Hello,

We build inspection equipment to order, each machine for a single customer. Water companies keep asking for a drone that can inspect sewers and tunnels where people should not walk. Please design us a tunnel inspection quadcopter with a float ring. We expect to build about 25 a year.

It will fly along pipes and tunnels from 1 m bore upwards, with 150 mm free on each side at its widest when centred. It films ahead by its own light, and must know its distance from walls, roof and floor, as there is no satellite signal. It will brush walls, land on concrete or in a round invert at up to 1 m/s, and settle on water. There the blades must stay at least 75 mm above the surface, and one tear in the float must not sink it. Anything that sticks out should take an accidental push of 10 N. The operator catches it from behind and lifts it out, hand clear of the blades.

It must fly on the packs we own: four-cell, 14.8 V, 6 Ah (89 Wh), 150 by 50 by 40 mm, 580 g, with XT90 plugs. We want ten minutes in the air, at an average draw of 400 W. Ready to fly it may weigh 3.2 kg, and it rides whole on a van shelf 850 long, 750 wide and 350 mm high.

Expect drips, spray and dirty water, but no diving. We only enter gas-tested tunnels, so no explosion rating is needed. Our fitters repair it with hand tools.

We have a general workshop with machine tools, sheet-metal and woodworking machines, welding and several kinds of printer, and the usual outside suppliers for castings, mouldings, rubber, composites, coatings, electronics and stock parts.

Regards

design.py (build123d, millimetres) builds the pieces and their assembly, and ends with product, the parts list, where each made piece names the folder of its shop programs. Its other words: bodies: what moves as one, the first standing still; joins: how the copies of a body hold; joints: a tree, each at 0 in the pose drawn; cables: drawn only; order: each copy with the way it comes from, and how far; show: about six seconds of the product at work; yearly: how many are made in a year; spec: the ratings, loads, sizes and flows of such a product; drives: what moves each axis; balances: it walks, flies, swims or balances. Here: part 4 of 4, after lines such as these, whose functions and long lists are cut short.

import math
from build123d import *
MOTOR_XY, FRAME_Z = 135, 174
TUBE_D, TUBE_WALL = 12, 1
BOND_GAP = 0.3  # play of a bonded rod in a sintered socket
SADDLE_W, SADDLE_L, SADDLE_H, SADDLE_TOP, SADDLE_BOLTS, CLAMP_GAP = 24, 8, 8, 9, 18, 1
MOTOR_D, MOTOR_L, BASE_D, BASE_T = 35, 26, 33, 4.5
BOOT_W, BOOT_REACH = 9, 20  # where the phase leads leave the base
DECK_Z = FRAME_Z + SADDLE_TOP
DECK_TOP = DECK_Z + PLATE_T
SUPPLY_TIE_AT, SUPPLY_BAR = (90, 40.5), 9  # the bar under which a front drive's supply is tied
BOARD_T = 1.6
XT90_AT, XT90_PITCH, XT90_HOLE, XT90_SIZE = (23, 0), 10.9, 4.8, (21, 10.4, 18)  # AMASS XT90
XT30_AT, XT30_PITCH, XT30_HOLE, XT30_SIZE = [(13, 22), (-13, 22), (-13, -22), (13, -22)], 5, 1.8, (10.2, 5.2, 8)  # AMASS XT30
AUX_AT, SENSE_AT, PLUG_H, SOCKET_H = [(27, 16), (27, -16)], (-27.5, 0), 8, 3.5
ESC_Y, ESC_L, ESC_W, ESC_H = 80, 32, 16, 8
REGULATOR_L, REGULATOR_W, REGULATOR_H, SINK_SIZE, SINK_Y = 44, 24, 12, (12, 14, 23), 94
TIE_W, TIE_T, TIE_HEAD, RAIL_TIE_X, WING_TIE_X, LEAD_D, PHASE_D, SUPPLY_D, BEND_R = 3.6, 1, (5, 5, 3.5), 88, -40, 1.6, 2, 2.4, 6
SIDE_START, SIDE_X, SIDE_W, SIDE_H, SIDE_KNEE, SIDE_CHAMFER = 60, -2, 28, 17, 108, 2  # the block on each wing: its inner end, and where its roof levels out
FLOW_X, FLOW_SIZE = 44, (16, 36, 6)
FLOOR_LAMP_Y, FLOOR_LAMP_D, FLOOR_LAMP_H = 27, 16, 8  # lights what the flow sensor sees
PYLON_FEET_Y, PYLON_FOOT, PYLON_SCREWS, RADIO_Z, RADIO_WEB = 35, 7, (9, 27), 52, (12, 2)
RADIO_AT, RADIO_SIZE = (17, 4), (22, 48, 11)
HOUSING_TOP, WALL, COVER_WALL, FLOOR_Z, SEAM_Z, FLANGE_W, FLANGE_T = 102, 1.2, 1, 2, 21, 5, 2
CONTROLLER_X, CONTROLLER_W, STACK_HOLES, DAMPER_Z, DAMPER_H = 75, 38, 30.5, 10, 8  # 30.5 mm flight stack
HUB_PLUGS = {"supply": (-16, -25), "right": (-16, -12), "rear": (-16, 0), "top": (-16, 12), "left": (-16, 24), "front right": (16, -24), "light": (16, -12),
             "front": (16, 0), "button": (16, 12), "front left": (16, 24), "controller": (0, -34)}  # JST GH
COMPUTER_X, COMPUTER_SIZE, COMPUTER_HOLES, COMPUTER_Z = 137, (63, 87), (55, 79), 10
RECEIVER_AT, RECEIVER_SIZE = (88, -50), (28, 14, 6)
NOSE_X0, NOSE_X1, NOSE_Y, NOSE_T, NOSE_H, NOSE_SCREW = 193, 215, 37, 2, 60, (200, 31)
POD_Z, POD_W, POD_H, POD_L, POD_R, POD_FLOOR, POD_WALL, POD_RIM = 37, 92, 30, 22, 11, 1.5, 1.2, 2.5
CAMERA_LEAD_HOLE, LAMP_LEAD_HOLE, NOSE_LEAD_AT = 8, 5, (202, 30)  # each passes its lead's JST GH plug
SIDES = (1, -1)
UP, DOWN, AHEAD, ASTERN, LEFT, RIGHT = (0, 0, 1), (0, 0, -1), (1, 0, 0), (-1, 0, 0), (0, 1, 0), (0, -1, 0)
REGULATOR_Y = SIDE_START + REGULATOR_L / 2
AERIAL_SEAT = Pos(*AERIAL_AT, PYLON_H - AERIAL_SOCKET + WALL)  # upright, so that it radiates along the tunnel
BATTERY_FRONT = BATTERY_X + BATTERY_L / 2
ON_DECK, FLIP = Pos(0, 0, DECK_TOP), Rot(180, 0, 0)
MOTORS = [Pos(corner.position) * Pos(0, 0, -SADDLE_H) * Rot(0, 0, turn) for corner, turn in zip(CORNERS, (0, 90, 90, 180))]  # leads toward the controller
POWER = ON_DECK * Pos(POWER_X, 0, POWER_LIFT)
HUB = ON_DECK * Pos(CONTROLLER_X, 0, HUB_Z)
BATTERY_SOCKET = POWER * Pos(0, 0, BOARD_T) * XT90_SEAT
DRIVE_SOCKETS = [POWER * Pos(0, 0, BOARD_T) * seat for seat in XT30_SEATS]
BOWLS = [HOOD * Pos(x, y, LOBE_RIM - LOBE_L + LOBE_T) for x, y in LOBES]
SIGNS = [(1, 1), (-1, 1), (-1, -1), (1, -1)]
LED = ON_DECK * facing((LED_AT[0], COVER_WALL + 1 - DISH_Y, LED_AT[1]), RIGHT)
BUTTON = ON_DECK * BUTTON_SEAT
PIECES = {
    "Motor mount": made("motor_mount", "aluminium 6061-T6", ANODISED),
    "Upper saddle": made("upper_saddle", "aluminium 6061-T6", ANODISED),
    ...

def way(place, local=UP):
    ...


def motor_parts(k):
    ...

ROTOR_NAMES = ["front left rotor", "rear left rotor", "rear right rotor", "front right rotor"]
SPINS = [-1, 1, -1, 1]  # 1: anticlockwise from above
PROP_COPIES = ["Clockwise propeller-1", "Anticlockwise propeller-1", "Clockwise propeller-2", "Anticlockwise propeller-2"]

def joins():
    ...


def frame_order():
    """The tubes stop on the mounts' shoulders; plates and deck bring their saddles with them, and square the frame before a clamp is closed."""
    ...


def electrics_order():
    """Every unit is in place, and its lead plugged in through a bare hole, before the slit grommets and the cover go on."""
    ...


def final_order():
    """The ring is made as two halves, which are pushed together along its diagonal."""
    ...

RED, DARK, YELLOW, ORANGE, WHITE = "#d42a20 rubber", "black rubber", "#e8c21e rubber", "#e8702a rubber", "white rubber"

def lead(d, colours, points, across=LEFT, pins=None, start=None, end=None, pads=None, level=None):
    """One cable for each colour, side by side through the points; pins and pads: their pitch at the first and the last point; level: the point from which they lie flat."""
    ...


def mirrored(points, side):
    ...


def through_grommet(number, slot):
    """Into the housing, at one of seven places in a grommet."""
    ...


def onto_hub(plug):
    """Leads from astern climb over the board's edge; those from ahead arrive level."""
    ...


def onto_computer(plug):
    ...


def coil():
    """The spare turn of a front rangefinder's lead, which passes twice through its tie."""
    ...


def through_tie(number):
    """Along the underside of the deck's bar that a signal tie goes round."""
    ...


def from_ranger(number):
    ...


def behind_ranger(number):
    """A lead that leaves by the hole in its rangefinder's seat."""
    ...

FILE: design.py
def harness():
    cables = []
    computer_rear = COMPUTER_X - COMPUTER_SIZE[0] / 2
    x, _, z = (BATTERY_SOCKET * Pos(0, 0, XT90_SIZE[2] + PLUG_H)).position
    cables += lead(5.5, [RED, DARK], [(x, 0, z), (-13, 0, 235), (-23, 0, 246), (-38, 0, 246), (-51, 0, 235), (-61, 0, 224), (-74, 0, 218), (BATTERY_FRONT, 0, 217.5)], pins=XT90_PITCH, start=UP, end=ASTERN)
    esc_z, wing_z = FRAME_Z - TUBE_D / 2 - ESC_H / 2, DECK_Z - ESC_H / 2
    tie_z, phase_z = FRAME_Z - TUBE_D / 2 - PHASE_D / 2 - 0.1, FRAME_Z - SADDLE_H - (BASE_T + 1) / 2
    esc_in, esc_out = ESC_Y - ESC_L / 2, ESC_Y + ESC_L / 2
    supply_tie = [(SUPPLY_TIE_AT[0] + step, SUPPLY_TIE_AT[1], DECK_Z - (SUPPLY_D + BOND_GAP) / 2) for step in (-8, -2, 2, 8)]
    for k, (sx, sy) in enumerate(SIGNS):
        x, y, z = (DRIVE_SOCKETS[k] * Pos(0, 0, XT30_SIZE[2] + PLUG_H)).position
        if sx > 0:
            supply = [(-12, 24, 221), (4, 26, 221), (17, 35, 216), (27, 48, 204), (37, 54, 190), (50, 57, 178), (70, 45, 178.5), *supply_tie, (113, 48, 172), (126, 53, 165), (MOTOR_XY, esc_in, esc_z)]
            phases = [(MOTOR_XY, y, phase_z) for y in (esc_out, MOTOR_XY - BOOT_REACH)]
            signal = [(27, 24, 200), (21, 33, 202), (22, 46, 200), (27, 57, 193), (39, 64, 183), (54, 63, 178), (67, 60, 178), (75, 66, 180), *through_tie(0), (72, 90, 179.5), (72, 110, 173), (76, 127, 167),
                      *[(RAIL_TIE_X + e, MOTOR_XY, tie_z) for e in (-3, 3)], (99, 131, 163), (108, 114, 163), (114, 95, esc_z), (MOTOR_XY - ESC_W / 2, ESC_Y + 8, esc_z)]
        else:
            supply = [(-45, 25, 218), (-38, 34, 219), (-30, 39, 206), (-25, 40, 188), (-19, 43, 177), (-8, 50, 177), (SIDE_X, esc_in, wing_z)]
            phases = [(SIDE_X, esc_out, wing_z), (-4, 108, 176), (-12, 123, 168), (-25, 133, 165.5), *[(tie + e, MOTOR_XY, tie_z) for tie in (WING_TIE_X, -RAIL_TIE_X) for e in (3, -3)],
                      (-103, MOTOR_XY, phase_z + 0.5), (BOOT_REACH - MOTOR_XY, MOTOR_XY, phase_z)]
            signal = [(26, 24, 197), (19, 31, 198.5), (17, 44, 198), (18, 58, 192), (18, 66, 180), (SIDE_X + ESC_W / 2, ESC_Y - 8, wing_z)]
        cables += lead(SUPPLY_D, [RED, DARK], [(x, y, z), *mirrored(supply, sy)], (sx, 0, 0), XT30_PITCH, UP, (0, sy, 0), level=5)
        cables += lead(PHASE_D, [DARK, WHITE, RED] if sx > 0 else [DARK] * 3, mirrored(phases, sy), AHEAD, start=(0, sy, 0), end=None if sx > 0 else ASTERN, level=1)
        lift = 3 * (sx > 0)
        inside = [(52, 26, 198 + 1.5 * lift), (60 + lift, 29 + lift, 203 + lift / 2), (69 + lift, 27, 206.6), (70 + lift, CONTROLLER_W / 2, 206.6)]
        cables += lead(LEAD_D, YELLOW if sx > 0 else ORANGE, [*mirrored(signal[::-1], sy), *through_grommet(sy < 0, sx > 0), *mirrored(inside, sy)], start=(-sx, 0, 0), end=(0, -sy, 0))
    regulator_end, regulator_z = REGULATOR_Y - REGULATOR_L / 2, DECK_TOP + REGULATOR_H / 2
    for n, side in enumerate(SIDES):
        x, y, z = (POWER * Pos(*AUX_AT[n], BOARD_T + 7)).position
        cables += lead(LEAD_D, [RED, DARK], [(x, y, z), (x, y, z + 5), *mirrored([(x, 25, 211), (x, 35, 204), (x, 44, 193), (x, regulator_end, regulator_z)], side)], AHEAD, 2.5, end=(0, side, 0), pads=5)
        run = [(-13, 108, 198.2), (-11.5, 96, 198.3), (-11, 76, 198.3), (-9, 58, 198.5), (-3, 47, 200), (9, 45, 203), (15, 39, 207), (20, 29, 207), (27, 22, 202)]
        cables += lead(LEAD_D, DARK, [*behind_ranger(n), *mirrored(run, side), *through_grommet(n, 2), (50, side * 19.5, 205), *onto_hub(("left", "right")[n])])
        run = [(156, 138, 211), (166, 105, 190), *coil(), (198, 55, 187), (214, 45, 188), (219, 34, 191), (214, 24, 195), (204, 22.6, 196)]
        cables += lead(LEAD_D, DARK, [*from_ranger(2 + n), *mirrored(run, side), *through_grommet(2 + n, 0), *mirrored([(176, 24, 204), (174, 24, 222), (156, 24, 236), (120, 24, 236)], side),
                                      *onto_hub(("front left", "front right")[n])])
        (x, y, z), (hole_x, hole_z) = BOWLS[0].position, NOSE_LEAD_AT
        lamp = [(x, y, z), (x - 3, y, z), (205, 55, 230), (hole_x, 44, 219), (hole_x, NOSE_Y - 1, DECK_TOP + hole_z), (204, 27, 211), (206, 21, 204), (201, 19.5, 199)]
        cables += lead(LEAD_D, DARK, [*mirrored(lamp, side), *through_grommet(2 + n, 2), (176.5, side * 18.5, 203), *onto_computer(("left lamp", "right lamp")[n])])
    for colour, slot, shift in ((RED, 6, -1), (DARK, 5, 1)):
        onto_socket = [(x, y + 1.9 * shift, z) for x, y, z in onto_hub("supply")]
        run = [(3 - 2.5 * shift, -regulator_end, regulator_z), (6 - 2 * shift, -51, 192), (13 - shift, -43, 194 - shift), (17 - shift, -32, 195 - shift), (23, -24 + 2 * shift, 195 - shift)]
        cables += lead(LEAD_D, colour, [*run, *through_grommet(1, slot), (50, -21 + shift, 197 - shift), (51, -23 + 1.5 * shift, 210), *onto_socket], start=LEFT)
    cables += lead(LEAD_D, RED, [(3, regulator_end, regulator_z), (6, 51, 192), (13, 43, 194), (17, 32, 195), (23, 25, 195), *through_grommet(0, 6), (58, 26, 193), (84, 27, 195), (computer_rear, 26, 200)], start=RIGHT, end=AHEAD)
    run = [(6, regulator_end, regulator_z + 2), (10, 54, 192), (20, 51, 187), (25, 45, 178), (26, 33, 176), (30, FLOOR_LAMP_Y, 176.5), (FLOW_X - FLOOR_LAMP_D / 2, FLOOR_LAMP_Y, 176.5)]
    cables += lead(1, [RED, DARK], run, AHEAD, 3, RIGHT, AHEAD, 3)
    radio_end, radio_z = RADIO_AT[1] + RADIO_SIZE[1] / 2, DECK_TOP + RADIO_Z + 4
    cables += lead(2, RED, [(-1, regulator_end, regulator_z + 2), (-1, 55, 197), (6, 52, 212), (15, 50, 232), (16, 44, 241), (16, 36, radio_z + 1), (16, radio_end, radio_z + 1)], start=RIGHT, end=RIGHT)
    run = [(25, radio_end, radio_z), (25.5, 33, radio_z - 2), (25.5, 34, 230), (24, 27, 212), (26, 19, 197)]
    cables += lead(LEAD_D, DARK, [*run, *through_grommet(0, 5), (56, 22, 192.5), (84, 22.5, 194), (computer_rear, 22, 200)], start=LEFT, end=AHEAD)
    run = [(14, 33, 280), (11, 33, 255), (8.5, 33, 240), (11, 30, 226), (22, 22, 210), (28, 18, 200)]
    cables += lead(LEAD_D, DARK, [*behind_ranger(6), *run, *through_grommet(0, 3), (50, 16, 203), *onto_hub("top")])
    cables += lead(LEAD_D, DARK, [*from_ranger(4), (-266, 73, 204), (-254, 62, 184), (-220, 26, 179), (-165, 30, 180), (-MOTOR_XY, 31, 181.2), (-117, 25, 180), *through_tie(2), (-86, 18, 179.5), (-66, 12, 178), (-20, 10, 178), (8, 10, 179), (17, 12, 186),
                                  (25, 16, 194), *through_grommet(0, 4), (51, 13, 199), (50, 4, 212), *onto_hub("rear")])
    cables += lead(LEAD_D, DARK, [*from_ranger(5), (251, 3, 203), (237, 11, 194), (208, 19, 193.5), *through_grommet(2, 5), (177, 14, 199), (174, 8, 220), (158, 4, 235), (120, 0, 236), *onto_hub("front")])
    cables += lead(LEAD_D, DARK, [(NOSE_X1, 0, DECK_TOP + POD_Z), (NOSE_X1 - 3, 0, DECK_TOP + POD_Z), (205, -1, 214), (204, -9, 199), (198, -18, 194), *through_grommet(3, 5), (177, -13, 198), *onto_computer("camera")])
    cables += lead(LEAD_D, DARK, [(FLOW_X - FLOW_SIZE[0] / 2, -6, DECK_Z - 3), (26, -6, 180), (19, -9, 186), (23, -16, 194), *through_grommet(1, 4), (50, -14, 196), (51, -7, 203), (56, -4, 206.6)], start=ASTERN, end=AHEAD)
    x, y, z = (POWER * Pos(*SENSE_AT, BOARD_T + SOCKET_H)).position
    cables += lead(LEAD_D, YELLOW, [(x, y, z), (x, y, z + 5), (-54, -7, 207), (-30, -13, 210), (-6, -13, 211), (20, -16, 200), *through_grommet(1, 3), (49, -13, 201), (49, -3, 206), (56, 3, 206.6)], end=AHEAD)
    x, y, z = (HUB * Pos(*HUB_PLUGS["controller"], BOARD_T + SOCKET_H)).position
    cables += lead(LEAD_D, ORANGE, [(x, y, z), (x, y, z + 2), (x, y - 7, z + 8), (x, y - 14, z), (x + 1, y - 8, 212), (x + 2, -CONTROLLER_W / 2, 206.6)], end=LEFT)
    cables += lead(LEAD_D, DARK, [(*RECEIVER_AT, DECK_TOP + FLOOR_Z + WALL + RECEIVER_SIZE[2]), (87, -48, 202), (84, -37, 207), (82, -CONTROLLER_W / 2, 206.6)], start=UP, end=LEFT)
    cables += lead(LEAD_D, DARK, [(80, CONTROLLER_W / 2, 206.6), (84, 27, 208), (98, 26, 213), (108, 20, 211), (computer_rear + 4, 18, 203)], start=LEFT, end=DOWN)
    # The cover's two leads lie in loops under its roof, so that it can be set down beside the base
    for plug, place, pin, pitch, loop in (("light", LED, 4, 2.5, [(96, -52, 226), (96, -47, 248), (86, -37, 265), (68, -22, 262), (60, 0, 255), (72, 10, 248), (87, -4, 244)]),
                                          ("button", BUTTON, 19, 5, [(148, 0, 242), (132, 0, 248), (112, 6, 270), (88, 18, 272), (70, 32, 261), (76, 40, 250), (89, 24, 245)])):
        x, y, z = onto_hub(plug)[-1]
        cables += lead(1, [RED, DARK], [(place * Pos(0, 0, -pin)).position, *loop, (x, y, z + 7), (x, y, z)], way(place, AHEAD), pitch, way(place, DOWN), pads=1.25 if plug == "light" else 2.5)
    x, y, z = (ON_DECK * AERIAL_SEAT).position
    return cables + lead(LEAD_D, DARK, [(x, y, z), (x, y, z - 3), (x + 5, y - 6, radio_z - 2), (0, 33, radio_z - 1), (5, 30, radio_z + 2), (RADIO_AT[0] - RADIO_SIZE[0] / 2, radio_end - 6, radio_z + 2)], end=AHEAD)


TURNS = 4 * 360
product = {
    "name": "Tunnel inspection drone (quadcopter) with float ring",
    "yearly": 25,
    "pieces": PIECES,
    "bodies": {"frame": [], **{name: motor_parts(k)[1] + [PROP_COPIES[k], f"Propeller washer-{k + 1}", f"Propeller nut-{k + 1}"] for k, name in enumerate(ROTOR_NAMES)}},
    "joints": [{"name": name, "type": "hinge", "on": "frame", "moves": name, "at": [round(v, 2) for v in MOTORS[k].position], "axis": list(UP)} for k, name in enumerate(ROTOR_NAMES)],
    # 0.0106 N m per ampere: 11 A at hover, about 18 A and 11.8 N of thrust at 8,700 rpm
    "drives": [{"joint": name, "by": [f"Motor stator-{k + 1}", f"Motor magnets-{k + 1}"], "rated": 0.15, "peak": 0.19, "speed": 52000, "brake": False} for k, name in enumerate(ROTOR_NAMES)],
    "balances": True,  # it flies and floats
    "joins": joins(),
    "order": frame_order() + electrics_order() + final_order(),
    # Battery rail, 14.8 V, 28 A at hover and 75 A at most, for seconds: battery > 10 AWG pair > XT90 plug (the isolator) > 80 A fuse and shunt on the power board > four XT30 outlets,
    #   fused at 25 A each, and two outlets fused at 3 A. Each XT30 feeds one 30 A speed controller, set to limit at 18 A, by an 18 AWG pair; three phase leads run on to its motor;
    #   its signal lead comes from the flight controller.
    # 12 V rail, 4 A, from the left regulator: video radio; floor lamp; computer, whose carrier runs the camera (USB) and its own fan, and feeds the two lamps, at a third while the rotors stand.
    # 5 V rail, 3 A, from the right regulator: hub board > status LED, flight controller with receiver and flow sensor, and seven rangefinders (I2C), each behind its own limiting resistor and resetting fuse.
    # The shunt's amplifier and the voltage divider report to the flight controller, which lands at 14.0 V; the pack has no cut-off of its own,
    #   and is taken off to be charged and balanced. The arming button (through the hub) and the receiver's kill channel stop all drives.
    # Leads of sensors, lamps, radio and computer are sheathed cables of two to six cores, each drawn as one cord and without its small plug
    "cables": harness(),
    "show": [{"light": True, "seconds": 0.5},
             {"move": {name: spin * TURNS // 4 for name, spin in zip(ROTOR_NAMES, SPINS)}, "seconds": 1.5},
             {"move": {name: spin * 2 * TURNS for name, spin in zip(ROTOR_NAMES, SPINS)}, "seconds": 4, "steady": True}],
    "spec": {"grams": 2500, "size": [753, 657, 316], "volts": 14.8, "watts": 400, "run_hours": 0.17, "use": "outdoor, wet"},
}
